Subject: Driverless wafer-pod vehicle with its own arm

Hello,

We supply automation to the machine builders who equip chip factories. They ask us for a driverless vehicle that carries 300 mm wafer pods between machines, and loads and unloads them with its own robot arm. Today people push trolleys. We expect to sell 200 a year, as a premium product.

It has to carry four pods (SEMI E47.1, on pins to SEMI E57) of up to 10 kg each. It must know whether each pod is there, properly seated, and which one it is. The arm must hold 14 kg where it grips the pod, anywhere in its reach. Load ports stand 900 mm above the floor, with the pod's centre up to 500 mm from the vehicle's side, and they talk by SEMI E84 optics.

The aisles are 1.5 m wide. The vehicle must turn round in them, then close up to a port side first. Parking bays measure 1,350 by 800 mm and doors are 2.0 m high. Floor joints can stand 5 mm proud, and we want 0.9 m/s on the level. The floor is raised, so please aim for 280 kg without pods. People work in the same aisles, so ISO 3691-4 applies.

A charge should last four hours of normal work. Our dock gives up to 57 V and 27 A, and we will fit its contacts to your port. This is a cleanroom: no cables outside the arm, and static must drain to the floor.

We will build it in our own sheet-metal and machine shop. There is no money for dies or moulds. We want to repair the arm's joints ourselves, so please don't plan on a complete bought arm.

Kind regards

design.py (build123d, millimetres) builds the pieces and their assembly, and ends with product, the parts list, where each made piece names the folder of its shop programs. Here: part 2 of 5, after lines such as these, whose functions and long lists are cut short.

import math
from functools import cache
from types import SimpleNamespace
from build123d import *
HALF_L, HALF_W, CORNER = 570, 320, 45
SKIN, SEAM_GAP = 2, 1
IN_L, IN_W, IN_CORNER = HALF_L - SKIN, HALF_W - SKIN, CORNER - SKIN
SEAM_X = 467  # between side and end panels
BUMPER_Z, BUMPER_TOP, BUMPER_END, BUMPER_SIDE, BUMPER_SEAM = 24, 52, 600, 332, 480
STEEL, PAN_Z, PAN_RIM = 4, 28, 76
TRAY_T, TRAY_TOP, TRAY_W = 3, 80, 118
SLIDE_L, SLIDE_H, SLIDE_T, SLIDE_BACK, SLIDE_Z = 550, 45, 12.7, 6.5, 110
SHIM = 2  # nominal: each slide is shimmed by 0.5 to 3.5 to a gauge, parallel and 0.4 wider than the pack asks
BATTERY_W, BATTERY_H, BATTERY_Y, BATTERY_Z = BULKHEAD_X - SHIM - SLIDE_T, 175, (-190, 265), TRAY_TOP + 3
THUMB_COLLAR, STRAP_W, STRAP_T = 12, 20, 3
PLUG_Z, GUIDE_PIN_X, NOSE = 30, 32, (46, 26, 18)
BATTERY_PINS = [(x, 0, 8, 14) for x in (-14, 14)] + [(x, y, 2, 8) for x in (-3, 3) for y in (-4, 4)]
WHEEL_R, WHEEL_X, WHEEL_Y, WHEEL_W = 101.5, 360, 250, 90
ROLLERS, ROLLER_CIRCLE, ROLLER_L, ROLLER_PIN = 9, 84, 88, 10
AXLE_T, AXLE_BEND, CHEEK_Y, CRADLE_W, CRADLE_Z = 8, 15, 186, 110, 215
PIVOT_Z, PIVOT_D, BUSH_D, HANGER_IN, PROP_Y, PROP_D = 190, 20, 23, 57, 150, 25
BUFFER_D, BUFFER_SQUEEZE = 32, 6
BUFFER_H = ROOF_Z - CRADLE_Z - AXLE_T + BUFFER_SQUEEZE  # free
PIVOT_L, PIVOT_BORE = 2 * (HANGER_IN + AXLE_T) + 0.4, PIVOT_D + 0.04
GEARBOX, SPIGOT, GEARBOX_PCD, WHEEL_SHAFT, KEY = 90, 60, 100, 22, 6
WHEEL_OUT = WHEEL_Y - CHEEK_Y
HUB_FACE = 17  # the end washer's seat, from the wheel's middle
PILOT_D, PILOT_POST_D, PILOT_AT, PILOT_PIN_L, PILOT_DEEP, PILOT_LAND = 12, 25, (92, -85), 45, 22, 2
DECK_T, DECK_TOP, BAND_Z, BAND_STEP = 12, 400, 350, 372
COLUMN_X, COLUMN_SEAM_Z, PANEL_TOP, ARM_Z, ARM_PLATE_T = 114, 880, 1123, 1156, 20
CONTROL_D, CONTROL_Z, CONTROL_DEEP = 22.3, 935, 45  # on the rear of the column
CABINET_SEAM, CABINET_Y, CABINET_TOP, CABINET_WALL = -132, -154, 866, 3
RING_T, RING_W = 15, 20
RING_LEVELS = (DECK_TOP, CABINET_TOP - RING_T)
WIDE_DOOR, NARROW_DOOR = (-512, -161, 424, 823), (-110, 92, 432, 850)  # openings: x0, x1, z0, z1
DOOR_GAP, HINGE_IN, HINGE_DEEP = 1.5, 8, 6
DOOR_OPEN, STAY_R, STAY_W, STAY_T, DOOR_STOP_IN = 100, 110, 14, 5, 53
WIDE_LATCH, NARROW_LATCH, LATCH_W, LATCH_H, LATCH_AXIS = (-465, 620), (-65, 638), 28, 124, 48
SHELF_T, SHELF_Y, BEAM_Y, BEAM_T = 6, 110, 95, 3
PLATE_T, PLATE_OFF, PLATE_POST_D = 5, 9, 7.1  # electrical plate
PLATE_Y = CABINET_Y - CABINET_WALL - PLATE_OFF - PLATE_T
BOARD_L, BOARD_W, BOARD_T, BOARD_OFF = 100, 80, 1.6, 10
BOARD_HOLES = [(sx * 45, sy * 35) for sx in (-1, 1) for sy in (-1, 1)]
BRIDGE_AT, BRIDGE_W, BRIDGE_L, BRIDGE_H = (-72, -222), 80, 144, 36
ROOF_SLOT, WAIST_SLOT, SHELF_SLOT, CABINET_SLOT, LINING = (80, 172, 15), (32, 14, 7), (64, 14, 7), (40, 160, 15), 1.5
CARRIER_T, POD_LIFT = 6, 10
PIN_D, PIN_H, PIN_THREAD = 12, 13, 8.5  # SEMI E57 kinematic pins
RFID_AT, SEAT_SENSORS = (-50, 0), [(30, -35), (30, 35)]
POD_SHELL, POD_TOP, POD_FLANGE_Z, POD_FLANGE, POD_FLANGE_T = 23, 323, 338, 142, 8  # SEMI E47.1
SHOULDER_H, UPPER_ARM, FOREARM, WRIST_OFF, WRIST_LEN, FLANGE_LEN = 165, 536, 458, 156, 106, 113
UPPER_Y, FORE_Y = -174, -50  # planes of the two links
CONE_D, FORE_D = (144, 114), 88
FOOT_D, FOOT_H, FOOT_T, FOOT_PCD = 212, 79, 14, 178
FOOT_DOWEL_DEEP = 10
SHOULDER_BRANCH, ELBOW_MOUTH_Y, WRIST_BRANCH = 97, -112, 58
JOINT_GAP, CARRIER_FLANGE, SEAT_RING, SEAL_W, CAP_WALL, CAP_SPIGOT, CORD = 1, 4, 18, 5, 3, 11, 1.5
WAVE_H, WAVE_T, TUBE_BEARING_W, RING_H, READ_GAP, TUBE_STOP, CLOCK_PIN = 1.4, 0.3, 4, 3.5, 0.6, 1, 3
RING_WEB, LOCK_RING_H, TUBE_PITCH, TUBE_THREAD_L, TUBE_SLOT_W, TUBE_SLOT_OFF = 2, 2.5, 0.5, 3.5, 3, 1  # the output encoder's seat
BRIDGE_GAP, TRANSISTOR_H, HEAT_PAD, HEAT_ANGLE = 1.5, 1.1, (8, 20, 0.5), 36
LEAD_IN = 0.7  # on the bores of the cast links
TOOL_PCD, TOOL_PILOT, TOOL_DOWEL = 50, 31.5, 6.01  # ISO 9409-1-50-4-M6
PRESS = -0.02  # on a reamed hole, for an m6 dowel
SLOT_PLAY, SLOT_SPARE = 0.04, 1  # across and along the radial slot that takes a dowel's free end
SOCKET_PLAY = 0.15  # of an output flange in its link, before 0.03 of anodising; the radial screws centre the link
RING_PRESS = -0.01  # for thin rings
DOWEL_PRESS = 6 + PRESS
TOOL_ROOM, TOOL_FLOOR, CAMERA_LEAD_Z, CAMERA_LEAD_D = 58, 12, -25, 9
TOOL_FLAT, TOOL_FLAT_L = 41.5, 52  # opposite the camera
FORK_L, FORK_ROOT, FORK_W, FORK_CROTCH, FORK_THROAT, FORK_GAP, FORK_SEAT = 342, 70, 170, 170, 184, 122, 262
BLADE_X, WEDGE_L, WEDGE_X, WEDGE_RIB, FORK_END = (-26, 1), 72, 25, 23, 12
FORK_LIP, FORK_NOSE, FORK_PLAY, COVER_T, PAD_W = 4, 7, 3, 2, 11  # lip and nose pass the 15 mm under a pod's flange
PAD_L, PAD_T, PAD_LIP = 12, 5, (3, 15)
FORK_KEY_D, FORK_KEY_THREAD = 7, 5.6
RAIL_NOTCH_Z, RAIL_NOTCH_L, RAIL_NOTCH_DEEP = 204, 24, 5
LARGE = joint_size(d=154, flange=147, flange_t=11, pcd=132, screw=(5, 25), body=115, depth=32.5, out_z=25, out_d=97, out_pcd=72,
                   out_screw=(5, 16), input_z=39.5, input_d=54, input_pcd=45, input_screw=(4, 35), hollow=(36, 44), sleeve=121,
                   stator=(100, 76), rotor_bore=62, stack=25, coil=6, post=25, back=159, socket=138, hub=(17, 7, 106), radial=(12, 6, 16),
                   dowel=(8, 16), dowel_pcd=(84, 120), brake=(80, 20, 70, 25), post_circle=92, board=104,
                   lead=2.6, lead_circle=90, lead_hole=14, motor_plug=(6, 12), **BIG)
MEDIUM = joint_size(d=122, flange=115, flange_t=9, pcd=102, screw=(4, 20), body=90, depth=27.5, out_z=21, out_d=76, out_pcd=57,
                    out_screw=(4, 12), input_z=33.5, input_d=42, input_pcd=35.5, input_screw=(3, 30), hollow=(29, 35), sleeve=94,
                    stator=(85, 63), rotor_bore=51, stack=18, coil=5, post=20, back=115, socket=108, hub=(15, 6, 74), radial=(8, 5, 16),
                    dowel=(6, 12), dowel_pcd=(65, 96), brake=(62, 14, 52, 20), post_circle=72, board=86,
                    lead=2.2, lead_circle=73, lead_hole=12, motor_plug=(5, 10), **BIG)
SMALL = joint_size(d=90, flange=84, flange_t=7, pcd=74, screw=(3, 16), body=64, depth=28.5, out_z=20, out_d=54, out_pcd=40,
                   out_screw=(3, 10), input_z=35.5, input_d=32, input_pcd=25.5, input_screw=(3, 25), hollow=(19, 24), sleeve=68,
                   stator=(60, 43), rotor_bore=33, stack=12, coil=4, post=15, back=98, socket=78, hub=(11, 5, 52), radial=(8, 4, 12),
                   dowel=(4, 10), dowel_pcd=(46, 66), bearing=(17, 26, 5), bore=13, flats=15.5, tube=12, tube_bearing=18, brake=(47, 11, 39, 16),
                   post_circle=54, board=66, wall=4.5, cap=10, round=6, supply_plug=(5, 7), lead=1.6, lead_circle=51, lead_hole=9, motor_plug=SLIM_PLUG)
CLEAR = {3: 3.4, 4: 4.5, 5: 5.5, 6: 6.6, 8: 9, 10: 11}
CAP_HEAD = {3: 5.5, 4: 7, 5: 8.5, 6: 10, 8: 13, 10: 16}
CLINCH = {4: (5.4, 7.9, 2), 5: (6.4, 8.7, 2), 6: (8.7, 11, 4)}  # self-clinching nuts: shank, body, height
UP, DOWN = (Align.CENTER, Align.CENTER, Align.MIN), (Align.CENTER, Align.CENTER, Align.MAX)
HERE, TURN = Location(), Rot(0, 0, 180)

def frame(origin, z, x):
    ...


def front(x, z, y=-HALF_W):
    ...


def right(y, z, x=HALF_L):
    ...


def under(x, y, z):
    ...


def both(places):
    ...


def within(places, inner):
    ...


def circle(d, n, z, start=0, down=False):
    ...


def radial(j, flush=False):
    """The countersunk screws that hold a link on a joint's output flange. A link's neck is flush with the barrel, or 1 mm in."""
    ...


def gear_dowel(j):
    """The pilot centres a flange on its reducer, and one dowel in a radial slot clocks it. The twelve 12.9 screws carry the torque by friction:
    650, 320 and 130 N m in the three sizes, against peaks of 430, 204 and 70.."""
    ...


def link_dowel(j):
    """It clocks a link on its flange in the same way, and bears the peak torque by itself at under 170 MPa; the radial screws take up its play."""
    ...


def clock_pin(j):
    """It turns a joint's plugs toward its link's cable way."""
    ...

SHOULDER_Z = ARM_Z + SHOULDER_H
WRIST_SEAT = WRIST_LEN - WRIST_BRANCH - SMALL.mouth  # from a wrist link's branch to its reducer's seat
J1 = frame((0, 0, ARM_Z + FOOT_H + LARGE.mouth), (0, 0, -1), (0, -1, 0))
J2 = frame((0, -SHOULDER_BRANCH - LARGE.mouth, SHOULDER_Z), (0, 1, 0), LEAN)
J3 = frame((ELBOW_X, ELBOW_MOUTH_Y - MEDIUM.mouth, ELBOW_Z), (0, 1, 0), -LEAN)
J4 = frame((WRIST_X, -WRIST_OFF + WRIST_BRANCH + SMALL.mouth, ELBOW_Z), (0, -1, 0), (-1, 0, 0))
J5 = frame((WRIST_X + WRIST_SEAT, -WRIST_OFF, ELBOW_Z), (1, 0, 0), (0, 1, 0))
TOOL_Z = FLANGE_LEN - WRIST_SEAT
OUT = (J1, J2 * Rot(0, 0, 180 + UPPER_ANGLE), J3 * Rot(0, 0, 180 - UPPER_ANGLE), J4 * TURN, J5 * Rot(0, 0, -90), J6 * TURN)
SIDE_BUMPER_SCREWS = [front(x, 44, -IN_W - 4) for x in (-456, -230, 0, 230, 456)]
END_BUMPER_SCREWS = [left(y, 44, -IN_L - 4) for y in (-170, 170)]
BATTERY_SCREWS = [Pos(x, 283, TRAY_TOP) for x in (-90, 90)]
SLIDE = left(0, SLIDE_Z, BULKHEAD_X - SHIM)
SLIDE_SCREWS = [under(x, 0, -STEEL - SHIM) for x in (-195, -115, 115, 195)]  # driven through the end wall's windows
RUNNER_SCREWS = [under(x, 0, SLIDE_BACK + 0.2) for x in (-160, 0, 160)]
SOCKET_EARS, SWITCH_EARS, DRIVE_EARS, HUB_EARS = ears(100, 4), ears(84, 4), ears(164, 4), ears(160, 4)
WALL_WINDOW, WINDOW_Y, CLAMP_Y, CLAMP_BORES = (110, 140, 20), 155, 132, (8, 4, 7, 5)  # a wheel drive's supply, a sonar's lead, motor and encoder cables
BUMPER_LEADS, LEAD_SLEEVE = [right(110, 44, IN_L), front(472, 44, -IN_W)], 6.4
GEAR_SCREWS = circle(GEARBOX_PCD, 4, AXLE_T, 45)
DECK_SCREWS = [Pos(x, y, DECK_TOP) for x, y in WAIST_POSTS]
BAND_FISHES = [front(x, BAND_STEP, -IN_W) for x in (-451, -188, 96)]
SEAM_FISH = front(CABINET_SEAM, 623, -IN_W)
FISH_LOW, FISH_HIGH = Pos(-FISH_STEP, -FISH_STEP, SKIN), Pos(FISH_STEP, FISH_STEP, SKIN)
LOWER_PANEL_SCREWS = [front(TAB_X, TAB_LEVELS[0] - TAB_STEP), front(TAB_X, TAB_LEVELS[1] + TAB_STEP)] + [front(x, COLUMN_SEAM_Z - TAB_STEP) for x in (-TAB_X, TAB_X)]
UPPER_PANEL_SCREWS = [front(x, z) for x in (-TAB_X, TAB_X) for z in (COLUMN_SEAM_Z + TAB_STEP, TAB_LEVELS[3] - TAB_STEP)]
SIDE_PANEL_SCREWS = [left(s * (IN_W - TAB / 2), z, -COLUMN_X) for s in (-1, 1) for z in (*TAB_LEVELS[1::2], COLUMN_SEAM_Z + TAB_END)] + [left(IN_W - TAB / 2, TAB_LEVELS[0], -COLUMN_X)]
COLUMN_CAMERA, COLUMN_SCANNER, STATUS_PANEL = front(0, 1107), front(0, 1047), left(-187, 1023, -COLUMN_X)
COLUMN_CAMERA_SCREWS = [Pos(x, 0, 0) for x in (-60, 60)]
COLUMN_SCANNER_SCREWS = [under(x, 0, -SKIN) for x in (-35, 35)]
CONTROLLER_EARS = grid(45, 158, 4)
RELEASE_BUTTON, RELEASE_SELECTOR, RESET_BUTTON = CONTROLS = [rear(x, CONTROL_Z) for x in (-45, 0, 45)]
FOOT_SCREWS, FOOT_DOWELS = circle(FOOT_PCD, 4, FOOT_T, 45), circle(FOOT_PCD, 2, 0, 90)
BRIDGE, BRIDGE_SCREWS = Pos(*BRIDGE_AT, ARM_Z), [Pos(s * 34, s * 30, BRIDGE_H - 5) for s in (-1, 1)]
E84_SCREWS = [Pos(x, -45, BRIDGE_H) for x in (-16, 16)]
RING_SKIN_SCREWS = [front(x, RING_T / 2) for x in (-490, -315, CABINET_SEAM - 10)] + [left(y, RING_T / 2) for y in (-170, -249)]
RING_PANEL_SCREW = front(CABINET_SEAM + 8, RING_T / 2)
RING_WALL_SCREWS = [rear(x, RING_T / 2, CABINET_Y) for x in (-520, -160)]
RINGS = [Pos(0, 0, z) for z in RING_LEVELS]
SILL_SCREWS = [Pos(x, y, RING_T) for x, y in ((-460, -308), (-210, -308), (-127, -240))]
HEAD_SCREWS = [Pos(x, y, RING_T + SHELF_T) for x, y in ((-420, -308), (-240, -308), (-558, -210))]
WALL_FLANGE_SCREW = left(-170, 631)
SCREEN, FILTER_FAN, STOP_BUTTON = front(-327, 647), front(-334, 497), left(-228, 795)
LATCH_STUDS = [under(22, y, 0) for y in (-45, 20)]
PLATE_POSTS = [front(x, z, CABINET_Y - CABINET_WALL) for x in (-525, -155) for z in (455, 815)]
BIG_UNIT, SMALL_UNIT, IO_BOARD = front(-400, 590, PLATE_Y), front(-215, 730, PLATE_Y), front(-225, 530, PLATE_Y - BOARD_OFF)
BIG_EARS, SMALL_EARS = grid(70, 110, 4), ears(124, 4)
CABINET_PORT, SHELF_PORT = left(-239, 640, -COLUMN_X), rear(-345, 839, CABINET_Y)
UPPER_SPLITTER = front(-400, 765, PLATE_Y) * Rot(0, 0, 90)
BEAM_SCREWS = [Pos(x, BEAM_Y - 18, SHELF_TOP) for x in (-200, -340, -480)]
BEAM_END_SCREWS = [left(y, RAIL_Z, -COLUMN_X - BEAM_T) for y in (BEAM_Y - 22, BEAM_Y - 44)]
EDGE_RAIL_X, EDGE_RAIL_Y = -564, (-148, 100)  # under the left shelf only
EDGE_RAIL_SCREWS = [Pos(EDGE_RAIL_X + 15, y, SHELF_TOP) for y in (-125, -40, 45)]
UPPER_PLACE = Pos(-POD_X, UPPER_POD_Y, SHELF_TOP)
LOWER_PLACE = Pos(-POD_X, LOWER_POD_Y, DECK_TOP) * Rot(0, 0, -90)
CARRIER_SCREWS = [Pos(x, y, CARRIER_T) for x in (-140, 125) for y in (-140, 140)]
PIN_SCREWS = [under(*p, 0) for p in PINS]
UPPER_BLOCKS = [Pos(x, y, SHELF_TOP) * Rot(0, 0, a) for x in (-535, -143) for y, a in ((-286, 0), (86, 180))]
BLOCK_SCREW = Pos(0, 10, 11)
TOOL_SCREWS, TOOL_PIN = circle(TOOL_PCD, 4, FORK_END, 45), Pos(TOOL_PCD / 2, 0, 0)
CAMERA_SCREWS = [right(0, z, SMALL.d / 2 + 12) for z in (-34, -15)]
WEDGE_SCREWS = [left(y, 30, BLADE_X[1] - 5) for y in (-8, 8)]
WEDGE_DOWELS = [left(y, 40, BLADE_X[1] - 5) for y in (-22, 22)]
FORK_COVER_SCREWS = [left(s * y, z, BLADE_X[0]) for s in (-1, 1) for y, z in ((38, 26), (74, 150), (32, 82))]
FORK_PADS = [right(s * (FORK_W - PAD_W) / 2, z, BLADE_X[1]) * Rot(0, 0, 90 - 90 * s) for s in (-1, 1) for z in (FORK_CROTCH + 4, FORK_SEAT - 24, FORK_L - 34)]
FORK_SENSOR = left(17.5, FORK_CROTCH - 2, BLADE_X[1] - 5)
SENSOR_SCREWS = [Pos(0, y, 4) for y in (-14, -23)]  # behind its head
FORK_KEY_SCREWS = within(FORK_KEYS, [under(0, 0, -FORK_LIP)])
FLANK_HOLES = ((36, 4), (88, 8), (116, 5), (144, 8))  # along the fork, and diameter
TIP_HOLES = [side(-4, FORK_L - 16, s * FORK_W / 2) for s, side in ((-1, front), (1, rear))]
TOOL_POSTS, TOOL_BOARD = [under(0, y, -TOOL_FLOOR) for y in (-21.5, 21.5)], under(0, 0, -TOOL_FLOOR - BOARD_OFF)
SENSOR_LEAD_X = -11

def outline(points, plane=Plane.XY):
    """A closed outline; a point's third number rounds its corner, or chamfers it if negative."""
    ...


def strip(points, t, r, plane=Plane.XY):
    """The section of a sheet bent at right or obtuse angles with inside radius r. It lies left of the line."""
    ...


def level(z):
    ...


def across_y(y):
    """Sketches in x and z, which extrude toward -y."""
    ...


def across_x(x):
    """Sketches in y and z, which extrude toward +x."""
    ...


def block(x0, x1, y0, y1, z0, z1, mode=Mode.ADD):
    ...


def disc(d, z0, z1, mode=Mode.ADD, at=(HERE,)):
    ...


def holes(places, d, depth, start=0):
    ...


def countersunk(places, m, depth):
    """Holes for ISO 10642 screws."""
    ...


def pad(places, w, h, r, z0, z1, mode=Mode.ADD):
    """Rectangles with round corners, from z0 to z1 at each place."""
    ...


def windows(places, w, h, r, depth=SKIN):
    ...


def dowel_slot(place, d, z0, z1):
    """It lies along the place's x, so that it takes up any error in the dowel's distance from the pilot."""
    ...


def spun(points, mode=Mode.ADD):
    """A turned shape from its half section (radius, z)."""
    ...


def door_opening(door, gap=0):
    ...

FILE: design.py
def make_lower_panel():
    x, low, top = CABINET_SEAM + SEAM_GAP / 2, BAND_STEP + SEAM_GAP / 2, COLUMN_SEAM_Z - SEAM_GAP / 2
    with BuildPart() as panel:
        extrude(outline([(x, low), (COLUMN_X, low), (COLUMN_X, top), (-COLUMN_X, top), (-COLUMN_X, CABINET_TOP), (x, CABINET_TOP)], across_y(-IN_W)), SKIN)
        windows(*door_opening(NARROW_DOOR))
        holes(LOWER_PANEL_SCREWS + within(RINGS, [RING_PANEL_SCREW]) + [BAND_FISHES[2] * FISH_HIGH, SEAM_FISH * FISH_HIGH], CLEAR[4], SKIN)
    return panel.part


def make_upper_panel(back=False):
    with BuildPart() as panel:
        block(-COLUMN_X, COLUMN_X, -HALF_W, -IN_W, COLUMN_SEAM_Z + SEAM_GAP / 2, PANEL_TOP)
        windows([COLUMN_CAMERA], *DEPTH_CAMERA)
        holes([COLUMN_SCANNER], 20, SKIN)
        holes(UPPER_PANEL_SCREWS + within([COLUMN_SCANNER], COLUMN_SCANNER_SCREWS) + within([COLUMN_CAMERA], COLUMN_CAMERA_SCREWS), CLEAR[4], SKIN)
        if back:
            holes(within([TURN], CONTROLS), CONTROL_D, SKIN)
    return panel.part


def make_side_panel():
    with BuildPart() as panel:
        block(-COLUMN_X, SKIN - COLUMN_X, 3.5 - IN_W, IN_W - 3.5, DECK_TOP + 0.5, PANEL_TOP)
        windows([STATUS_PANEL], *STATUS)
        windows([CABINET_PORT], *CABINET_SLOT)
        holes(SIDE_PANEL_SCREWS, CLEAR[4], SKIN)
        holes(BEAM_END_SCREWS, CLEAR[6], BEAM_T + SKIN)
    return panel.part


def make_sensor_bridge():
    with BuildPart() as bridge:
        pad([HERE], BRIDGE_W, BRIDGE_L, 3, 0, BRIDGE_H)
        block(12 - BRIDGE_W / 2, BRIDGE_W / 2 - 12, -BRIDGE_L, BRIDGE_L, 0, BRIDGE_H - 6, Mode.SUBTRACT)
        windows([Pos(0, 22, BRIDGE_H)], 40, 64, 7, 6)
        holes(BRIDGE_SCREWS, CLEAR[4], BRIDGE_H)
        holes(BRIDGE_SCREWS, 8, 0, -5)
        countersunk(E84_SCREWS, 3, 6)
    return bridge.part


# ---------------------------------------------------------------- cabinets and doors
def make_cabinet_ring():
    x, y, w = -COLUMN_X - 3, CABINET_Y - CABINET_WALL, RING_W
    with BuildPart() as ring:
        extrude(outline([(-IN_L, -IN_W, IN_CORNER), (x, -IN_W), (x, y), (-IN_L, y)]), RING_T)
        extrude(outline([(w - IN_L, w - IN_W, IN_CORNER - w), (x - w, w - IN_W, 10), (x - w, y - w, 10), (w - IN_L, y - w, 10)]), RING_T, mode=Mode.SUBTRACT)
        holes(RING_SKIN_SCREWS + RING_WALL_SCREWS + [RING_PANEL_SCREW], 4, 15)
        holes(SILL_SCREWS, CLEAR[5], RING_T)
        holes(HEAD_SCREWS, 5, RING_T + SHELF_T)
    return ring.part


def make_cabinet_wall():
    t, z0, z1 = CABINET_WALL, RING_LEVELS[0] + RING_T + 3, RING_LEVELS[1] - 3
    with BuildPart() as wall:
        extrude(strip([(-COLUMN_X - 3, CABINET_Y), (-IN_L, CABINET_Y), (-IN_L, CABINET_Y - 28)], t, t, level(z0)), z1 - z0)
        block(2 * t - IN_L, -COLUMN_X - 3, CABINET_Y - t, CABINET_Y, DECK_TOP + 0.5, CABINET_TOP - 0.5)
        holes(within(RINGS, RING_WALL_SCREWS), CLEAR[4], t)
        holes([WALL_FLANGE_SCREW], CLINCH[4][0], SKIN + t)
        holes(PLATE_POSTS, PLATE_POST_D, t)
        windows([SHELF_PORT], *SHELF_SLOT, t)
    return wall.part


def make_cabinet_skin():
    x, z = CABINET_SEAM - SEAM_GAP / 2, DECK_TOP + SEAM_GAP
    with BuildPart() as skin:
        extrude(strip([(-HALF_L, CABINET_Y), (-HALF_L, -HALF_W), (x, -HALF_W)], SKIN, IN_CORNER, level(z)), CABINET_TOP - z)
        block(SEAM_GAP / 2 - SEAM_X, x, -HALF_W, -IN_W, BAND_STEP + SEAM_GAP / 2, z)
        windows(*door_opening(WIDE_DOOR))
        holes([STOP_BUTTON], STOP_CUP + 0.2, SKIN)
        holes(within(RINGS, RING_SKIN_SCREWS) + within(BAND_FISHES[:2], [FISH_HIGH]) + [WALL_FLANGE_SCREW, SEAM_FISH * FISH_LOW], CLEAR[4], SKIN)
    return skin.part


def make_door(door, latch):
    with BuildPart() as leaf:
        pad(*door_opening(door, DOOR_GAP), -SKIN, 0)
        windows([front(*latch)], LATCH_W + 0.4, LATCH_H + 0.4, 2)
        disc(3, 0, SKIN, Mode.SUBTRACT, within([front(*latch)], LATCH_STUDS))
        if door == WIDE_DOOR:
            windows([SCREEN], *TOUCH_SCREEN)
            windows([FILTER_FAN], *FAN)
    return leaf.part


def make_door_stop():
    with BuildPart() as stop:
        pad([HERE], 26, 40, 3, -3, 0)
    return stop.part


STAY_END = 180 - DOOR_OPEN - math.degrees(math.asin((CAP_HEAD[6] / 2 + SKIN - HINGE_DEEP) / STAY_R))
STAY_SCREW = Rot(0, 0, STAY_END) * under(STAY_R, 0, 0)


def make_door_stay():
    """An arc about the hinges' line, welded to the leaf's lower edge. The head of the screw in its end meets the panel under the opening."""
    with BuildPart() as stay:
        with BuildSketch():
            with BuildLine(mode=Mode.PRIVATE) as middle:
                CenterArc((0, 0), STAY_R, STAY_END, 190 - STAY_END)
            SlotArc(middle.wire(), STAY_W)
            with Locations((0, SKIN - HINGE_DEEP)):
                Rectangle(3 * STAY_R, STAY_R, align=(Align.CENTER, Align.MAX), mode=Mode.SUBTRACT)
            with Locations((-STAY_R, SKIN - HINGE_DEEP)):
                Rectangle(50, 8, align=(Align.CENTER, Align.MIN))
        extrude(amount=STAY_T)
        holes([STAY_SCREW], 6, STAY_T)
    return stay.part


def make_electrical_plate():
    with BuildPart() as plate:
        pad([front(-340, 635, PLATE_Y)], 400, 390, 8, -PLATE_T, 0)
        disc(CLEAR[4], 0, 20, Mode.SUBTRACT, PLATE_POSTS)
        holes(within([BIG_UNIT], BIG_EARS) + within([SMALL_UNIT], SMALL_EARS) + within([UPPER_SPLITTER], HUB_EARS), 4, 10)
        holes([IO_BOARD * Pos(*p) for p in BOARD_HOLES], 3, 20)
    return plate.part


def make_io_board():
    with BuildPart() as board:
        block(-BOARD_L / 2, BOARD_L / 2, -BOARD_W / 2, BOARD_W / 2, 0, BOARD_T)
        holes([Pos(*p, BOARD_T) for p in BOARD_HOLES], 3.2, BOARD_T)
    return board.part


# ---------------------------------------------------------------- shelves and pod places
def make_shelf(rail):
    x = -COLUMN_X - 0.5
    with BuildPart() as shelf:
        extrude(outline([(-HALF_L, -HALF_W, CORNER), (x, -HALF_W), (x, SHELF_Y), (-HALF_L, SHELF_Y, 12)], level(CABINET_TOP)), SHELF_T)
        windows([UPPER_PLACE * Pos(-10, 0, 0)], 130, 100, 15, SHELF_T)
        countersunk(within(RINGS[1:], HEAD_SCREWS) + BEAM_SCREWS + EDGE_RAIL_SCREWS * rail, 5, SHELF_T)
        holes(within([UPPER_PLACE], CARRIER_SCREWS) + within(UPPER_BLOCKS, [BLOCK_SCREW]), 5, 20)
        holes(UPPER_BLOCKS, 7, SHELF_T)
    return shelf.part


def make_shelf_beam():
    t, top, root = BEAM_T, CABINET_TOP, -COLUMN_X
    with BuildPart() as beam:
        x, z = root - 2 * t, top - 2 * t
        extrude(outline([(x, z), (-515, z), (-515, top - 18), (-400, top - 42), (x, top - 42)], across_y(BEAM_Y)), t)
        extrude(strip([(BEAM_Y, z - 4), (BEAM_Y, top), (BEAM_Y - 30, top)], t, t, across_x(-515)), 515 - 180)
        extrude(strip([(root, BEAM_Y - 56), (root, BEAM_Y), (x - 4, BEAM_Y)], t, t, level(top - 42)), 42 - 2 * t)
        holes(BEAM_SCREWS, CLINCH[5][0], SHELF_T + t)
        holes(BEAM_END_SCREWS, CLEAR[6], t)
    return beam.part


def make_edge_rail():
    x, z = EDGE_RAIL_X, CABINET_TOP
    with BuildPart() as rail:
        extrude(outline([(x, z), (x + 25, z), (x + 25, z - 3), (x + 3, z - 3), (x + 3, z - 25), (x, z - 25)], across_y(EDGE_RAIL_Y[1])), EDGE_RAIL_Y[1] - EDGE_RAIL_Y[0])
        holes(EDGE_RAIL_SCREWS, CLINCH[5][0], SHELF_T + 3)
    return rail.part


def make_carrier_plate():
    with BuildPart() as plate:
        pad([Pos(-7.5, 0, 0)], 315, 330, 15, 0, CARRIER_T)
        countersunk(CARRIER_SCREWS, 5, CARRIER_T)
        countersunk(PIN_SCREWS, 5, CARRIER_T)
        holes([Pos(*RFID_AT, CARRIER_T)], 18, CARRIER_T)
        disc(16, 0, CARRIER_T, Mode.SUBTRACT, within([LOWER_PLACE.inverse()], [TURN * DECK_SCREWS[1], DECK_SCREWS[2]]))  # over the deck's bolts
        holes([Pos(*p, CARRIER_T) for p in SEAT_SENSORS], 12, CARRIER_T)
    return plate.part


def make_pod_pin():
    with BuildPart() as pin:
        spun([(0, PIN_H), (PIN_D / 2, PIN_H, 3), (PIN_D / 2, 0, -0.5), (0, 0)])
        holes([under(0, 0, 0)], 5, PIN_THREAD)
    return pin.part


# ---------------------------------------------------------------- arm: links
def barrel(j, at=HERE):
    disc(j.d, j.end, j.lip, at=[at])


def barrel_section(j):
    """The room in a barrel: lip, seat ring, cored room and the cap's seat."""
    lip, seat = j.flange / 2 + 0.5, j.sleeve / 2 + 0.05
    return [(0, j.lip), (lip + LEAD_IN, j.lip), (lip, j.lip - LEAD_IN), (lip, -CARRIER_FLANGE), (seat, -CARRIER_FLANGE, -LEAD_IN), (seat, -SEAT_RING),
            (j.room, -SEAT_RING - 6), (j.room, j.end + CAP_SPIGOT + 1), (j.cap_seat, j.end + CAP_SPIGOT + 1), (j.cap_seat, j.end + LEAD_IN),
            (j.cap_seat + LEAD_IN, j.end), (0, j.end)]


def turned(points, at=HERE):
    with BuildPart() as shape:
        spun(points)
    return at * shape.part


def keep_seats(j, at=HERE, wider=0):
    """Takes a branch's room away where the barrel needs its seat ring and the cap's seat."""
    disc(j.d + wider, -SEAT_RING - 6, j.lip + 40, Mode.SUBTRACT, [at])
    disc(j.d + wider, j.end - 40, j.end + CAP_SPIGOT + 4, Mode.SUBTRACT, [at])


def socket(j, at, flush):
    """The bore that takes a joint's output flange, with its dowel's slot and radial screw holes."""
    r = j.socket / 2
    add(turned([(0, j.mouth), (r + LEAD_IN, j.mouth), (r, j.mouth + LEAD_IN), (r, j.floor), (0, j.floor)], at), mode=Mode.SUBTRACT)
    link_dowel_slot(j, at)
    countersunk(within([at], radial(j, flush)), j.radial[1], j.d / 2 - j.socket / 2 + 1)


def link_dowel_slot(j, at):
    dowel_slot(at * link_dowel(j), j.dowel[0], 0, j.dowel[1] / 2 + 1)


def cap_screws(j):
    """The set screws that bear on a cap's spigot."""
    return [Rot(0, 0, a) * right(0, j.end + 3.5, j.cap_seat + 2.95) for a in (60, 180, 300)]


def elbow_section(j, inside=0):
    """The forearm's elbow end: a nose that tapers at 20 degrees into a ball round the tube's end."""
    top, r, z = FORE_Y - ELBOW_MOUTH_Y + j.mouth + FORE_D / 2 + 2, FORE_D / 2 - 1, j.floor + 12
    tip = j.d / 2 - (top - z) * math.tan(math.radians(20))
    if inside:
        neck = j.dowel_pcd[1] / 2 - 7
        return [(0, j.mouth), (neck, j.mouth), (neck, z - 2), (j.room - 2.3, z + 6, 6), (tip - 0.7 * inside, top - inside, r - inside), (0, top - inside)]
    return [(0, j.mouth), (j.d / 2, j.mouth), (j.d / 2, z, 40), (tip, top, r), (0, top)]


# Each cast link: its barrels (size, place) and its sockets (size, place), in the frame of its first barrel.
LINKS = {
    "shoulder": ([(LARGE, HERE)], [(LARGE, J1.inverse() * OUT[1])]),
    "upper arm": ([(LARGE, HERE), (MEDIUM, J2.inverse() * J3)], []),
    "forearm": ([(SMALL, HERE)], [(MEDIUM, J4.inverse() * OUT[2])]),
    "wrist": ([(SMALL, HERE)], [(SMALL, J5.inverse() * OUT[3])]),
}


def limb_axis(name):
    """Where a link's tube or branch leaves its first barrel, along +x."""
    z = {"shoulder": J1.position.Z - SHOULDER_Z, "upper arm": UPPER_Y - J2.position.Y, "forearm": J4.position.Y - FORE_Y, "wrist": -WRIST_SEAT}[name]
    return right(0, z, 0)


@cache
def link_skin(name):
    barrels, sockets = LINKS[name]
    with BuildPart() as skin:
        for j, at in barrels:
            barrel(j, at)
        if name == "upper arm":
            with Locations(limb_axis(name)):
                Cone(CONE_D[0] / 2, CONE_D[1] / 2, UPPER_ARM, align=UP)
        elif name == "forearm":
            disc(FORE_D, 0, FOREARM, at=[limb_axis(name)])
            add(turned(elbow_section(MEDIUM), sockets[0][1]))
        else:
            disc(barrels[0][0].d - 2, 0, SHOULDER_BRANCH if name == "shoulder" else WRIST_BRANCH, at=[limb_axis(name)])
    return skin.part


@cache
def link_room(name):
    """The cored room of a link's tube or branch."""
    barrels, sockets = LINKS[name]
    j = barrels[0][0]
    with BuildPart() as room:
        if name == "upper arm":
            with Locations(limb_axis(name)):
                Cone(CONE_D[0] / 2 - j.wall, CONE_D[1] / 2 - j.wall, UPPER_ARM, align=UP)
        elif name == "forearm":
            disc(FORE_D - 2 * j.wall, 0, FOREARM, at=[limb_axis(name)])
            add(turned(elbow_section(MEDIUM, MEDIUM.wall), sockets[0][1]))
        else:
            disc(j.socket - 10, 0, SHOULDER_BRANCH if name == "shoulder" else WRIST_BRANCH, at=[limb_axis(name)])
        for j, at in barrels:
            keep_seats(j, at, 0 if name in ("upper arm", "forearm") else 60)
    return room.part


def make_link(name):
    barrels, sockets = LINKS[name]
    with BuildPart() as link:
        add(link_skin(name))
        add(link_room(name), mode=Mode.SUBTRACT)
        for j, at in barrels:
            add(turned(barrel_section(j), at), mode=Mode.SUBTRACT)
            holes(within([at], circle(j.pcd, 12, -CARRIER_FLANGE, 15)), j.screw[0], SEAT_RING - CARRIER_FLANGE - 1)
            holes([at * clock_pin(j)], CLOCK_PIN + PRESS, 5)
            holes(within([at], cap_screws(j)), 3, 4, -2)
        for j, at in sockets:
            socket(j, at, name == "forearm")
    return link.part


FOOT_JOINT = Pos(0, 0, -ARM_Z) * J1

def make_arm_foot():
    j, neck = LARGE, LARGE.d / 2 - 1
    floor, bore = FOOT_H + j.mouth - j.floor, j.hub[2] / 2
    with BuildPart() as foot:
        spun([(72, 0, -1), (FOOT_D / 2, 0, -1), (FOOT_D / 2, FOOT_T, -1), (FOOT_D / 2 - 4, FOOT_T), (neck, 62), (neck, FOOT_H, -0.5),
              (j.socket / 2, FOOT_H, -0.5), (j.socket / 2, floor), (bore, floor), (bore, floor - 13), (72, floor - 21)])
        pad([p * Pos(14, 0, 0) for p in FOOT_SCREWS], 51, 34, 12, 0, FOOT_H, Mode.SUBTRACT)
        holes(FOOT_SCREWS, CLEAR[10], FOOT_T)
        disc(6 + SLOT_PLAY, 0, FOOT_DOWEL_DEEP, Mode.SUBTRACT, FOOT_DOWELS[:1])
        dowel_slot(FOOT_DOWELS[1], 6, 0, FOOT_DOWEL_DEEP)
        link_dowel_slot(j, FOOT_JOINT)
        countersunk(within([FOOT_JOINT], radial(j)), j.radial[1], 8)
    return foot.part


def make_tool_housing():
    j, joint, room = SMALL, Pos(0, 0, -TOOL_Z), TOOL_ROOM / 2
    mouth, seat = j.mouth - TOOL_Z, j.floor - TOOL_Z
    with BuildPart() as cup:
        spun([(j.socket / 2, mouth, -0.5), (j.d / 2, mouth, -0.5), (j.d / 2, 0, -1), (TOOL_PILOT / 2, 0, -0.5), (TOOL_PILOT / 2, -TOOL_FLOOR),
              (room, -TOOL_FLOOR), (room, seat), (j.socket / 2, seat)])
        block(-j.d, -TOOL_FLAT, -j.d, j.d, -TOOL_FLAT_L, 0, Mode.SUBTRACT)
        holes(TOOL_SCREWS, 6, FORK_END + TOOL_FLOOR)
        holes([TOOL_PIN], TOOL_DOWEL, 9)
        holes(TOOL_POSTS, 3, 8.5)
        link_dowel_slot(j, joint)
        countersunk(within([joint], radial(j, True)), j.radial[1], 7)
        holes(CAMERA_SCREWS, 4, 24)
        holes([right(0, CAMERA_LEAD_Z, j.d / 2)], CAMERA_LEAD_D, j.d / 2 - room + 1)  # the camera's plug passes here
    return cup.part


# ---------------------------------------------------------------- arm: made parts of a joint
def make_motor_carrier(j):
    stator, race, waist = j.stator[0] / 2, j.bearing[1] / 2 + 0.01, j.stator[0] / 2 + 3
    pocket, shoulder = -j.depth - 1, j.stack_z - j.stack
    with BuildPart() as carrier:
        spun([(j.body / 2, 0, -0.5), (j.flange / 2, 0, -0.5), (j.flange / 2, -CARRIER_FLANGE, -0.5), (j.sleeve / 2, -CARRIER_FLANGE),
              (j.sleeve / 2, pocket - 3), (waist, pocket - 3 - (j.sleeve / 2 - waist)), (waist, j.brake_z, -0.5),
              (race, j.brake_z), (race, j.web_z, -0.3), (stator - 1.5, j.web_z),
              (stator - 1.5, shoulder), (stator + 0.025, shoulder), (stator + 0.025, pocket, -0.5), (j.body / 2, pocket)])
        holes(circle(j.pcd, 12, 0, 15), CLEAR[j.screw[0]], CARRIER_FLANGE)
        disc(CLOCK_PIN + 0.2, 0, CARRIER_FLANGE, Mode.SUBTRACT, [clock_pin(j)])
        holes(circle(j.stator[0] - 4 - j.lead_hole, 1, j.brake_z, 90, True), j.lead_hole, j.web_z - j.brake_z)  # the motor's plug passes here
        holes(post_seats(j, j.brake_z) + circle(j.brake[2], 3, j.brake_z, 0, True), 3, j.web_z - j.brake_z)
    return carrier.part


def post_seats(j, z):
    return circle(j.post_circle, 3, z, 60, True)


def brake_screws(j):
    return circle(j.brake[2], 3, j.brake_z - j.brake[1], 0, True)


def rotor_screws(j):
    return circle(j.input_pcd, 3, j.rotor_z - j.stack - 4, 0, True)


def make_rotor_shaft(j):
    seat, rear_z, tail = j.rotor_bore / 2 - 0.015, j.rotor_z - j.stack - 4, j.tail / 2 + 0.005
    shoulder = j.race_z + j.bearing[2]
    with BuildPart() as shaft:
        spun([(j.input_d / 2 + 0.01, 3 - j.input_z, -0.3), (seat + 2.5, 3 - j.input_z, -0.3), (seat + 2.5, j.rotor_z), (seat, j.rotor_z), (seat, rear_z, -0.5),
              (tail + 1.2, rear_z), (tail + 1.2, shoulder), (tail, shoulder), (tail, j.board_z + 2, -0.4), (j.bore / 2, j.board_z + 2),
              (j.bore / 2, -j.input_z), (j.input_d / 2 + 0.01, -j.input_z)])
        holes(rotor_screws(j), CLEAR[j.input_screw[0]], j.stack + 5)
        for s in (-1, 1):  # the flats that carry the brake's disc
            block(-tail, tail, s * j.flats / 2, s * j.tail, j.board_z, j.brake_z, Mode.SUBTRACT)
    return shaft.part


def output_screws(j):
    return circle(j.out_pcd, 12, j.out_z + j.hub[1])


def make_output_flange(j):
    r, skirt, seat, web = (j.socket - SOCKET_PLAY) / 2, j.lip - SEAL_W, j.tube / 2 - 0.02, j.out_z + j.hub[1]
    with BuildPart() as flange:
        spun([(seat, j.out_z, -0.3), (j.out_d / 2 + 0.02, j.out_z), (j.out_d / 2 + 0.02, j.out_z - 2, -0.3), (j.body / 2 + 1.5, j.out_z - 2), (j.body / 2 + 1.5, skirt),
              (r, skirt, -0.6), (r, j.floor, -0.6), (j.hub[2] / 2, j.floor), (j.hub[2] / 2, web), (j.tube / 2 - 0.6, web, 0.8),
              (j.tube / 2 - 0.6, web - TUBE_STOP), (seat, web - TUBE_STOP)])
        holes(output_screws(j), CLEAR[j.out_screw[0]], j.hub[1])
        dowel_slot(gear_dowel(j), j.dowel[0], -j.hub[1], 0)
        holes([link_dowel(j)], j.dowel[0] + PRESS, j.dowel[1] / 2)
        holes(radial(j), j.radial[1], j.radial[2] + 3)
    return flange.part


def make_cable_tube(j, stock=0):
    """Ground, pressed into the output flange up to a shoulder, and borne again beside its encoder ring. Its rear end has a fine thread for the lock ring,
    and a slot that lies off its middle, so that the encoder ring fits one way only. stock: what the wheel takes off."""
    r, end, run_out = j.tube / 2, j.out_z + j.hub[1] - TUBE_STOP, j.tube_end + TUBE_THREAD_L + 3 * TUBE_PITCH
    with BuildPart() as tube:
        skin = [(r, run_out), (r + stock, run_out + stock)] if stock else []
        spun([(r - 1, j.tube_end, -0.3), (r, j.tube_end, -0.35), *skin, (r + stock, end, -0.3 - stock), (r - 1, end)])
        if not stock:
            block(TUBE_SLOT_OFF - TUBE_SLOT_W / 2, TUBE_SLOT_OFF + TUBE_SLOT_W / 2, -j.tube, j.tube, j.tube_end, j.ring_seat, Mode.SUBTRACT)
    return tube.part


def heat_seats(j):
    """The two rows of three power transistors on a drive's rear face."""
    return [circle(j.board - 16, 1, -BOARD_T, 180 + s * HEAT_ANGLE, True)[0] for s in (-1, 1)]


def make_tube_bridge(j):
    """It holds the cable tube's rear bearing, and stands clear of the drive on three spacers. Its fan lies on the transistors, over insulating pads,
    and leads their heat through the posts into the motor carrier."""
    with BuildPart() as bridge:
        with BuildSketch(level(j.bridge_z)):
            Circle(j.post_circle / 2 + 5)
            add(outline([(0, 0)] + [(j.board * math.cos(a), j.board * math.sin(a)) for a in (math.radians(180 + k * (HEAT_ANGLE + 27)) for k in (-1, 0, 1))]), mode=Mode.INTERSECT)
            Circle(j.ring / 2)
            with PolarLocations(j.post_circle / 4, 2, -60, 240):
                SlotCenterToCenter(j.post_circle / 2, 9)
        extrude(amount=TUBE_BEARING_W)
        holes([under(0, 0, j.bridge_z)], j.tube_bearing + RING_PRESS, TUBE_BEARING_W)
        holes(post_seats(j, j.bridge_z), CLEAR[3], TUBE_BEARING_W)
    return bridge.part


def groove_z(j):
    return j.end + CAP_SPIGOT - 3


def make_joint_cap(j):
    r, z, g = j.cap_seat - 0.05, j.end - 0.2, groove_z(j)
    with BuildPart() as cap:
        spun([(0, -j.back), (j.d / 2, -j.back, j.round), (j.d / 2, z), (r, z), (r, g - 1.1), (r - 1.15, g - 1.1), (r - 1.15, g + 1.1), (r, g + 1.1),
              (r, j.end + CAP_SPIGOT, -0.5), (r - 3, j.end + CAP_SPIGOT), (r - 3, CAP_WALL - j.back, 3), (0, CAP_WALL - j.back)])
    return cap.part


# ---------------------------------------------------------------- fork
def fork_flank(z):
    return FORK_ROOT / 2 + (FORK_W - FORK_ROOT) / 2 * z / FORK_CROTCH


def flank_places(z):
    return [frame((BLADE_X[1] - 10, s * fork_flank(z), z), (0, s * FORK_CROTCH, (FORK_ROOT - FORK_W) / 2), (1, 0, 0)) for s in (-1, 1)]


def make_fork():
    x0, x1, w, rail = *BLADE_X, FORK_W / 2, POD_FLANGE / 2 + FORK_PLAY
    with BuildPart() as fork:
        half = [(FORK_ROOT / 2, 0), (w, FORK_CROTCH, 20), (w, FORK_L, 4), (FORK_GAP / 2, FORK_L, 8), (FORK_GAP / 2, FORK_THROAT, 7)]
        extrude(outline(half + [(-p[0], *p[1:]) for p in half[::-1]], across_x(x0)), x1 - x0)
        pad([right(0, FORK_SEAT, x0)], 2 * rail, 2 * rail, 7, FORK_LIP, x1 - x0, Mode.SUBTRACT)  # the pod's flange lies on the lips, behind their noses
        mouth = [(rail, FORK_SEAT), (rail, FORK_SEAT + rail - 4), (rail + 4, FORK_L + 2)]
        extrude(outline(mouth + [(-y, z) for y, z in mouth[::-1]], across_x(x0 + FORK_LIP + FORK_NOSE)), x1 - x0, mode=Mode.SUBTRACT)
        block(x1 - RAIL_NOTCH_DEEP, x1, -w, w, RAIL_NOTCH_Z - RAIL_NOTCH_L / 2, RAIL_NOTCH_Z + RAIL_NOTCH_L / 2, Mode.SUBTRACT)
        block(x0, x0 + COVER_T, -w, w, 0, FORK_CROTCH + 0.3, Mode.SUBTRACT)  # the cover lies flush
        z = FORK_CROTCH - 10
        pocket = [(fork_flank(FORK_END) - 10, FORK_END, 4.5), (fork_flank(z) - 14, z, 7), (26, z), (26, FORK_THROAT + 10), (9, FORK_THROAT + 10), (9, z)]
        extrude(outline(pocket + [(-p[0], *p[1:]) for p in pocket[::-1]], across_x(x0)), x1 - x0 - 5, mode=Mode.SUBTRACT)
        disc(10, -COVER_T, x0 - x1, at=FORK_COVER_SCREWS[2::3])  # bosses for the cover's middle screws
        holes(TOOL_SCREWS[1:3], CLEAR[6], FORK_END)
        holes([Pos(SENSOR_LEAD_X, 0, FORK_END)], 8, FORK_END)  # the sensor's lead
        holes(WEDGE_SCREWS, CLEAR[4], 5)
        holes(WEDGE_DOWELS, TOOL_DOWEL, 5)
        holes(FORK_COVER_SCREWS + FORK_PADS, 3, 11)
        holes(within([FORK_SENSOR], SENSOR_SCREWS), 3, 9)
        countersunk(FORK_KEY_SCREWS, 3, FORK_LIP)
        for z, d in FLANK_HOLES:
            holes(flank_places(z), d, 14.5)
        holes(TIP_HOLES, 5, w - rail)
    return fork.part


def make_fork_key():
    """A pod that swings on the fork meets the tines with its top after 4.2 degrees. Its flange has then risen 5.2 mm at the keys, which still hold it."""
    with BuildPart() as key:
        spun([(0, 0), (FORK_KEY_D / 2, 0), (FORK_KEY_D / 2, FORK_NOSE, -1), (0, FORK_NOSE)])
        holes([under(0, 0, 0)], 3, FORK_KEY_THREAD)
    return key.part


def make_fork_root():
    x = BLADE_X[1]
    with BuildPart() as root:
        extrude(outline([(x, 0), (WEDGE_X + 5, 0), (WEDGE_X + 5, FORK_END - 2), (WEDGE_X, FORK_END + 2, 9), (x + 1.5, WEDGE_L), (x, WEDGE_L)], across_y(FORK_ROOT / 2)), FORK_ROOT)
        holes(TOOL_SCREWS[::3], CLEAR[6], FORK_END)
        for s in (-1, 1):  # room for the screws' heads
            extrude(outline([(8, FORK_END, 4.5), (40, FORK_END), (40, WEDGE_L), (8, WEDGE_L)], across_y(s * WEDGE_RIB / 2)), -s * FORK_ROOT, mode=Mode.SUBTRACT)
        holes(WEDGE_SCREWS, 4, 17)
        holes(WEDGE_DOWELS, DOWEL_PRESS, 17)
        disc(DOWEL_PRESS, 0, 8.5, Mode.SUBTRACT, [TOOL_PIN])
    return root.part


def make_fork_cover():
    with BuildPart() as cover:
        extrude(outline([(-FORK_ROOT / 2, 0), (FORK_ROOT / 2, 0), (FORK_W / 2, FORK_CROTCH, 3), (-FORK_W / 2, FORK_CROTCH, 3)], across_x(BLADE_X[0])), COVER_T)
        countersunk(FORK_COVER_SCREWS, 3, COVER_T)
    return cover.part


def make_fork_pad():
    """It lies on a tine's rail, and its lip on the flank."""
    w, (lip, drop) = PAD_W / 2, PAD_LIP
    with BuildPart() as piece:
        extrude(outline([(-w, 0), (w, 0), (w, -drop), (w + lip, -drop, 1.5), (w + lip, PAD_T, 2), (-w, PAD_T, 1)], across_y(PAD_L / 2)), PAD_L)
        holes([Pos(0, 0, PAD_T)], CLEAR[3], PAD_T)
    return piece.part


# ---------------------------------------------------------------- standard parts
KEY_AF = {3: 2.5, 4: 3, 5: 4, 6: 5, 8: 6, 10: 8}
SCREW_KINDS = {"Cap": "ISO4762", "Button": "ISO7380", "Countersunk": "ISO10642"}


def hexagon(af, z0, z1, mode=Mode.ADD):
    with BuildSketch(level(z0)) as shape:
        RegularPolygon(af / 2, 6, major_radius=False)
    extrude(shape.sketch, z1 - z0, mode=mode)


def make_screw(kind, m, length):
    head, top = {"Cap": ([(m / 2, 0), (CAP_HEAD[m] / 2, 0), (CAP_HEAD[m] / 2, m), (0, m)], m),
                 "Button": ([(m / 2, 0), (0.95 * m, 0), (0.95 * m, 0.1 * m), (0.45 * m, 0.55 * m), (0, 0.55 * m)], 0.55 * m),
                 "Countersunk": ([(m / 2, -0.62 * m), (1.12 * m, 0), (0, 0)], 0)}[kind]
    with BuildPart() as screw:
        spun([(0, -length), (m / 2, -length)] + head)
        hexagon(KEY_AF[m] * (1 if kind == "Cap" else 0.8), top - 0.4 * m, top, Mode.SUBTRACT)
    return screw.part


def make_set_screw():
    with BuildPart() as screw:
        spun([(0, 0), (1.5, 0), (1.5, -3, -0.35), (0, -3)])
        hexagon(1.5, -1.2, 0, Mode.SUBTRACT)
    return screw.part


def make_ring(outer, inner, z0, z1):
    """Washers, seals and encoder rings."""
    with BuildPart() as ring:
        disc(outer, z0, z1)
        disc(inner, z0, z1, Mode.SUBTRACT)
    return ring.part


def make_race(bore, outside, width, outer):
    """One ring of a ball bearing."""
    part = bore / 2 + (outside - bore) / 6
    with BuildPart() as ring:  # the balls are drawn as a rib on the inner ring
        r, rim = (part + 0.03, outside / 2) if outer else (part - 0.03, bore / 2)
        spun([(rim, 0), (r, 0), (r, width / 2 - 0.7), (r + 0.7, width / 2), (r, width / 2 + 0.7), (r, width), (rim, width)])
    return ring.part


def make_rod(d, length):
    with BuildPart() as rod:
        disc(d, 0, length)
    return rod.part


def make_dowel(d, length):
    with BuildPart() as pin:
        spun([(0, 0), (d / 2, 0, -d / 10), (d / 2, length, -d / 10), (0, length)])
    return pin.part


def make_diamond_pin():
    """Its head touches on two lands, at +y and -y."""
    with BuildPart() as pin:
        add(make_dowel(PILOT_D, PILOT_PIN_L))
        for s in (-1, 1):
            relief = [(PILOT_LAND / 2, PILOT_D / 2), (PILOT_D / 3, 0), (PILOT_LAND / 2, -PILOT_D / 2), (PILOT_D, -PILOT_D), (PILOT_D, PILOT_D)]
            extrude(outline([(s * x, y) for x, y in relief], level(PILOT_DEEP)), PILOT_PIN_L, mode=Mode.SUBTRACT)
    return pin.part


def make_wave_washer(outer, inner):
    def crest(d):
        rise = (WAVE_H - WAVE_T) / 2
        return Edge.make_spline([(d / 2 * math.cos(a), d / 2 * math.sin(a), rise + rise * math.cos(3 * a)) for a in (math.tau * k / 36 for k in range(36))], periodic=True)

    with BuildPart() as washer:
        extrude(Face.make_surface_from_curves(crest(inner), crest(outer)), WAVE_T, dir=(0, 0, 1))
    return washer.part


def make_thumb_screw():
    with BuildPart() as screw:
        spun([(0, -12), (3, -12), (3, 0), (THUMB_COLLAR / 2, 0, -0.8), (THUMB_COLLAR / 2, 10), (12, 10, -0.5), (12, 15, -0.5), (0, 15)])  # without its knurl
    return screw.part


def make_nut(m, af, h):
    with BuildPart() as nut:
        hexagon(af, 0, h)
        disc(m, 0, h, Mode.SUBTRACT)
    return nut.part


def make_clinch_nut(m):
    shank, body, h = CLINCH[m]
    with BuildPart() as nut:
        spun([(m / 2, -0.9), (shank / 2, -0.9), (shank / 2, 0), (body / 2, 0), (body / 2, h), (m / 2, h)])
    return nut.part


def make_grommet(cutout, t):
    """It lines a cut-out in a wall whose face is z = 0."""
    w, h, r = cutout
    with BuildPart() as grommet:
        pad([HERE], w, h, r, -t, 0)
        for z in (0, -t - LINING):
            pad([HERE], w + 2 * LINING, h + 2 * LINING, r + LINING, z, z + LINING)
        pad([HERE], w - 2 * LINING, h - 2 * LINING, r - LINING, -t - LINING, LINING, Mode.SUBTRACT)
    return grommet.part


def make_standoff(m, length, stud):
    with BuildPart() as post:
        hexagon(CAP_HEAD[m], 0, length)
        disc(m, -stud, 0)
        holes([Pos(0, 0, length)], m, 7)
    return post.part


def make_o_ring(j):
    with BuildPart() as ring:
        Torus(j.cap_seat - 1.2 + CORD / 2, CORD / 2)
    return ring.part


def make_bush():
    with BuildPart() as bush:
        spun([(PIVOT_BORE / 2, 1.5), (15, 1.5), (15, 0), (BUSH_D / 2 + 0.02, 0), (BUSH_D / 2 + 0.02, -20, -0.5), (PIVOT_BORE / 2, -20)])
    return bush.part


def make_buffer():
    with BuildPart() as buffer:
        disc(BUFFER_D, -BUFFER_H, 0)
        holes([HERE], 8, 14)
    return buffer.part


def make_key():
    with BuildPart() as key:
        pad([front(0, 49, 3.5 - WHEEL_SHAFT / 2)], KEY, 45, KEY / 2, 0, KEY)
    return key.part


# ---------------------------------------------------------------- bought units: drive
def make_gear_motor():
    h = GEARBOX / 2
    with BuildPart() as case:
        pad([HERE], GEARBOX, GEARBOX, 6, -100, 0)
        disc(SPIGOT, 0, 6)
        motor = right(0, -50, h)
        pad([motor], 66, 66, 5, 0, 14)
        pad([motor], 60, 60, 9, 14, 112)  # servo motor with its brake
        disc(54, 112, 138, at=[motor])  # encoder
        pad([motor * Pos(0, -35, 0)], 22, 12, 3, 80, 108)  # plugs
        disc(30.2, -20, 6, Mode.SUBTRACT)
        holes(GEAR_SCREWS, 8, AXLE_T + 16)
    return case.part


def make_gear_shaft():
    shoulder, end = WHEEL_OUT - WHEEL_W / 2, WHEEL_OUT + HUB_FACE - 2
    with BuildPart() as shaft:
        spun([(0, -19.9), (15, -19.9), (15, shoulder), (WHEEL_SHAFT / 2, shoulder), (WHEEL_SHAFT / 2, end, -0.8), (0, end)])
        pad([front(0, 49, 3.5 - WHEEL_SHAFT / 2)], KEY, 45, KEY / 2, 0, KEY, Mode.SUBTRACT)
        holes([Pos(0, 0, end)], 8, 20)
    return shaft.part


def roller_places(hand):
    return [Rot(0, 0, 360 * k / ROLLERS) * Pos(0, -ROLLER_CIRCLE, 0) * Rot(0, 45 * hand, 0) for k in range(ROLLERS)]


def make_wheel_hub(hand):
    w = WHEEL_W / 2
    with BuildPart() as hub:
        disc(ROLLER_PIN, -60, 60, at=roller_places(hand))
        disc(2 * WHEEL_R - 6, -w, w, Mode.INTERSECT)
        r = WHEEL_R - 2.5
        spun([(WHEEL_SHAFT / 2 + 0.01, -w), (r, -w), (r, 4 - w), (45, 4 - w), (45, w - 4), (r, w - 4), (r, w), (25, w), (25, HUB_FACE), (WHEEL_SHAFT / 2 + 0.01, HUB_FACE)])
        block(-KEY / 2, KEY / 2, -WHEEL_SHAFT / 2 - 2.8, 0, -w, w, Mode.SUBTRACT)
    return hub.part


def make_roller():
    belly, half = WHEEL_R - ROLLER_CIRCLE, ROLLER_L / 2
    tip = math.sqrt(WHEEL_R ** 2 - half ** 2 / 2) - ROLLER_CIRCLE - 0.3
    with BuildPart() as roller:
        with BuildSketch(Plane.XZ):
            with BuildLine():
                ThreePointArc((tip, -half), (belly, 0), (tip, half))
                Polyline((tip, half), (ROLLER_PIN / 2 + 0.05, half), (ROLLER_PIN / 2 + 0.05, -half), (tip, -half))
            make_face()
        revolve(axis=Axis.Z)
    return roller.part


def make_battery():
    (y0, y1), top = BATTERY_Y, BATTERY_Z + BATTERY_H
    with BuildPart() as pack:
        pad([front(0, BATTERY_Z + BATTERY_H / 2, y1)], 2 * BATTERY_W, BATTERY_H, 6, 0, y1 - y0)
        chamfer(pack.faces().sort_by(Axis.Y)[0].edges(), 3)
        block(-110, 110, y1 - 4, y1 + 32, BATTERY_Z, BATTERY_Z + 4)
        pad([Pos(0, y1, 200)], 130, 70, 14, 0, 14)  # handle
        block(-51, 51, y1, y1 + 22, 200, 214, Mode.SUBTRACT)
        windows([Pos(0, y0 + 70, top)], 110, 36, 12, 30)  # a sunk grip for the other hand
        windows([Pos(0, y0 + 60, top - 8)], 110, 56, 12, 22)
        face, (w, h, length) = front(0, TRAY_TOP + PLUG_Z, y0), NOSE
        pad([face], w, h, 4, 0, length)  # an insulating nose; the live contacts are sleeves 4 mm down its holes
        for x, y, d, pin in BATTERY_PINS:
            holes([face * Pos(x, y, length)], d, pin + 2)
        for s in (-1, 1):  # the pointed guide pins enter first
            add(turned([(0, 0), (5, 0), (5, 30, -3), (0, 30)], face * Pos(s * GUIDE_PIN_X, 0, 0)))
        pad(BATTERY_SCREWS, THUMB_COLLAR + 5, THUMB_COLLAR + 0.2, THUMB_COLLAR / 2 + 0.1, 0, 10, Mode.SUBTRACT)
        holes(both(within([SLIDE], RUNNER_SCREWS)), 4, 16)
    return pack.part


def runner_section(play):
    """The drawer member, which the balls hold in its channel."""
    half = [(15 + play, SLIDE_BACK + 0.2 - play), (15 + play, 9 + play), (12 + play, 11.5 + play), (12 + play, SLIDE_T)]
    return outline(half + [(-y, z) for y, z in half[::-1]], across_x(-SLIDE_L / 2))


def make_slide():
    with BuildPart() as channel:  # cabinet member, middle member and ball cages as one, drawn shut
        block(-SLIDE_L / 2, SLIDE_L / 2, -SLIDE_H / 2, SLIDE_H / 2, 0, SLIDE_T - 1)
        extrude(runner_section(0.1), SLIDE_L, mode=Mode.SUBTRACT)
        holes(SLIDE_SCREWS, 5, STEEL + SHIM + SLIDE_BACK)
    return channel.part


def make_runner():
    with BuildPart() as runner:
        extrude(runner_section(0), SLIDE_L)
        countersunk(RUNNER_SCREWS, 4, SLIDE_T)
    return runner.part


def make_case(w, h, depth, lugs, m, plugs=0):
    """An electrical unit that stands on z = 0, with a screwed foot and plugs on its face."""
    with BuildPart() as case:
        pad([HERE], w, h, 4, 0, depth)
        pad([HERE], w, 2 * max(p.position.Y for p in lugs) + 3 * m, 4, 0, 4)
        holes(lugs, CLEAR[m], 4)
        for k in range(plugs):
            pad([Pos(0, h * ((k + 0.5) / plugs - 0.5), 0)], min(w / 2, 40), min(h / plugs / 2, 16), 2, depth, depth + 8)
    return case.part


# Cases with plugs on their face: width, height, depth, lugs, screw, plugs.
SWITCH_CASE, DRIVE_CASE, DISTRIBUTOR_CASE = (52, 64, 52, SWITCH_EARS, 4, 2), (70, 146, 34, DRIVE_EARS, 4, 4), (60, 146, 52, DRIVE_EARS, 4, 8)
BRAKE_SUPPLY_CASE = (48, 146, 80, HUB_EARS, 4, 2)
CONTROLLER_CASE, BIG_CASE, SMALL_CASE = (132, 296, 380, CONTROLLER_EARS, 5, 5), (170, 200, 66, BIG_EARS, 4, 4), (100, 106, 70, SMALL_EARS, 4, 4)
HUB_PORTS = [Pos(x, 20 * k, 22) for k in range(-3, 4) for x in (-12, 12)]


def make_hub():
    with BuildPart() as hub:
        add(make_case(48, 146, 16, HUB_EARS, 4))
        disc(10, -6, 0, at=HUB_PORTS)
    return hub.part


def make_battery_socket():
    face, (w, h, length) = right(0, PLUG_Z, 20), NOSE
    floor = 1 - length
    with BuildPart() as plug:
        add(make_case(40, 80, 50, SOCKET_EARS, 4))
        windows([face], w + 0.6, h + 0.6, 4.3, -floor)
        for x, y, d, pin in BATTERY_PINS:
            add(turned([(0, 0), (d / 2, 0), (d / 2, pin, -d / 4), (0, pin)], face * Pos(x, y, floor)))
        for s in (-1, 1):
            add(turned([(0, 0), (7.1, 0), (5.1, -3), (5.1, -30), (0, -30)], face * Pos(s * GUIDE_PIN_X, 0, 0)), mode=Mode.SUBTRACT)
    return plug.part


def make_shim():
    with BuildPart() as shim:
        pad([HERE], 30, 35, 3, 0, SHIM)
        pad([Pos(0, -15, 0)], 6, 36, 3, 0, SHIM, Mode.SUBTRACT)  # it hangs on its screw
    return shim.part


def make_earth_strap():
    with BuildPart() as strap:  # drawn as it trails on the floor
        extrude(strip([(-10, -STRAP_T), (14, -STRAP_T), (40, -PAN_Z), (62, -PAN_Z)], STRAP_T, 6, across_y(STRAP_W / 2)), STRAP_W)
        holes([HERE], CLEAR[5], STRAP_T)
    return strap.part


def make_cable_clamp():
    h = WALL_WINDOW[1]
    with BuildPart() as bar:
        pad([HERE], 16, h, 0.5, -STEEL, 0)
        for z in (0, -STEEL - 3):
            pad([HERE], 16, h + 2 * LINING, 0.5, z, z + 3)
        for k, d in enumerate(CLAMP_BORES):
            holes([Pos(0, DRIVE_CASE[1] * (k - 1.5) / 4, 3)], d, STEEL + 6)
    return bar.part


def make_side_bumper():
    with BuildPart() as edge:
        extrude(outline([(-IN_W, BUMPER_Z), (-IN_W, BUMPER_TOP), (-BUMPER_SIDE, BUMPER_TOP, 2), (-BUMPER_SIDE, BUMPER_Z, 2)], across_x(1 - BUMPER_SEAM)), 2 * BUMPER_SEAM - 2)
        disc(LEAD_SLEEVE, 0, -STEEL - 2, at=BUMPER_LEADS[1:])  # the lead's sleeve
        holes(SIDE_BUMPER_SCREWS, CLEAR[4], 4)
        holes(SIDE_BUMPER_SCREWS, 8.5, 0, -12)
    return edge.part


def make_end_bumper():
    half = [(-BUMPER_END, 210, 120), (-580, BUMPER_SIDE, 48), (-BUMPER_SEAM - 1, BUMPER_SIDE), (-BUMPER_SEAM - 1, IN_W), (-IN_L, IN_W, IN_CORNER)]
    with BuildPart() as edge:
        extrude(outline(half + [(p[0], -p[1], *p[2:]) for p in half[::-1]], level(BUMPER_Z)), BUMPER_TOP - BUMPER_Z)
        disc(LEAD_SLEEVE, 0, -STEEL - 2, at=[TURN * BUMPER_LEADS[0]])
        holes(END_BUMPER_SCREWS, CLEAR[4], 4)
        holes(END_BUMPER_SCREWS, 8.5, 0, -40)
    return edge.part


# ---------------------------------------------------------------- bought units: sensors and fittings
# Cut-outs of the panel units: width, height, corner radius.
DEPTH_CAMERA, DOCK_SENSOR, PORT, LAMP = (102, 23, 4), (52, 52, 5), (46, 86, 2), (84, 20, 4)
TOUCH_SCREEN, FAN, STATUS, MAIN_SWITCH, STOP_CUP = (154, 86, 2), (96, 96, 4), (144, 100, 2), (52, 64, 3), 60
CAMERA_WINDOW_SCREWS = [Pos(x, 0, 0.8) for x in (-42, 42)]


def make_snap_unit(cutout, depth, rim=(1.5, 1.5), proud=0.8):
    """A unit with a bezel in front of its panel and a spring barb behind it on each side."""
    w, h, r = cutout
    with BuildPart() as unit:
        pad([HERE], w + 2 * rim[0], h + 2 * rim[1], r, 0, proud)
        pad([HERE], w - 0.2, h - 0.2, r, -depth, 0)
        barbs = [(-w / 2 - 0.5, -SKIN), (w / 2 + 0.5, -SKIN), (w / 2 - 1, -SKIN - 6), (1 - w / 2, -SKIN - 6)]
        extrude(outline(barbs, across_y(4)), 8)
    return unit.part


def window_screws(places):
    """The sunk heads of the screws that hold a unit's window."""
    holes(places, 6.4, 1.6)
    disc(5.6, -1.6, -0.2, at=places)
    holes(places, 2.2, 1.4)
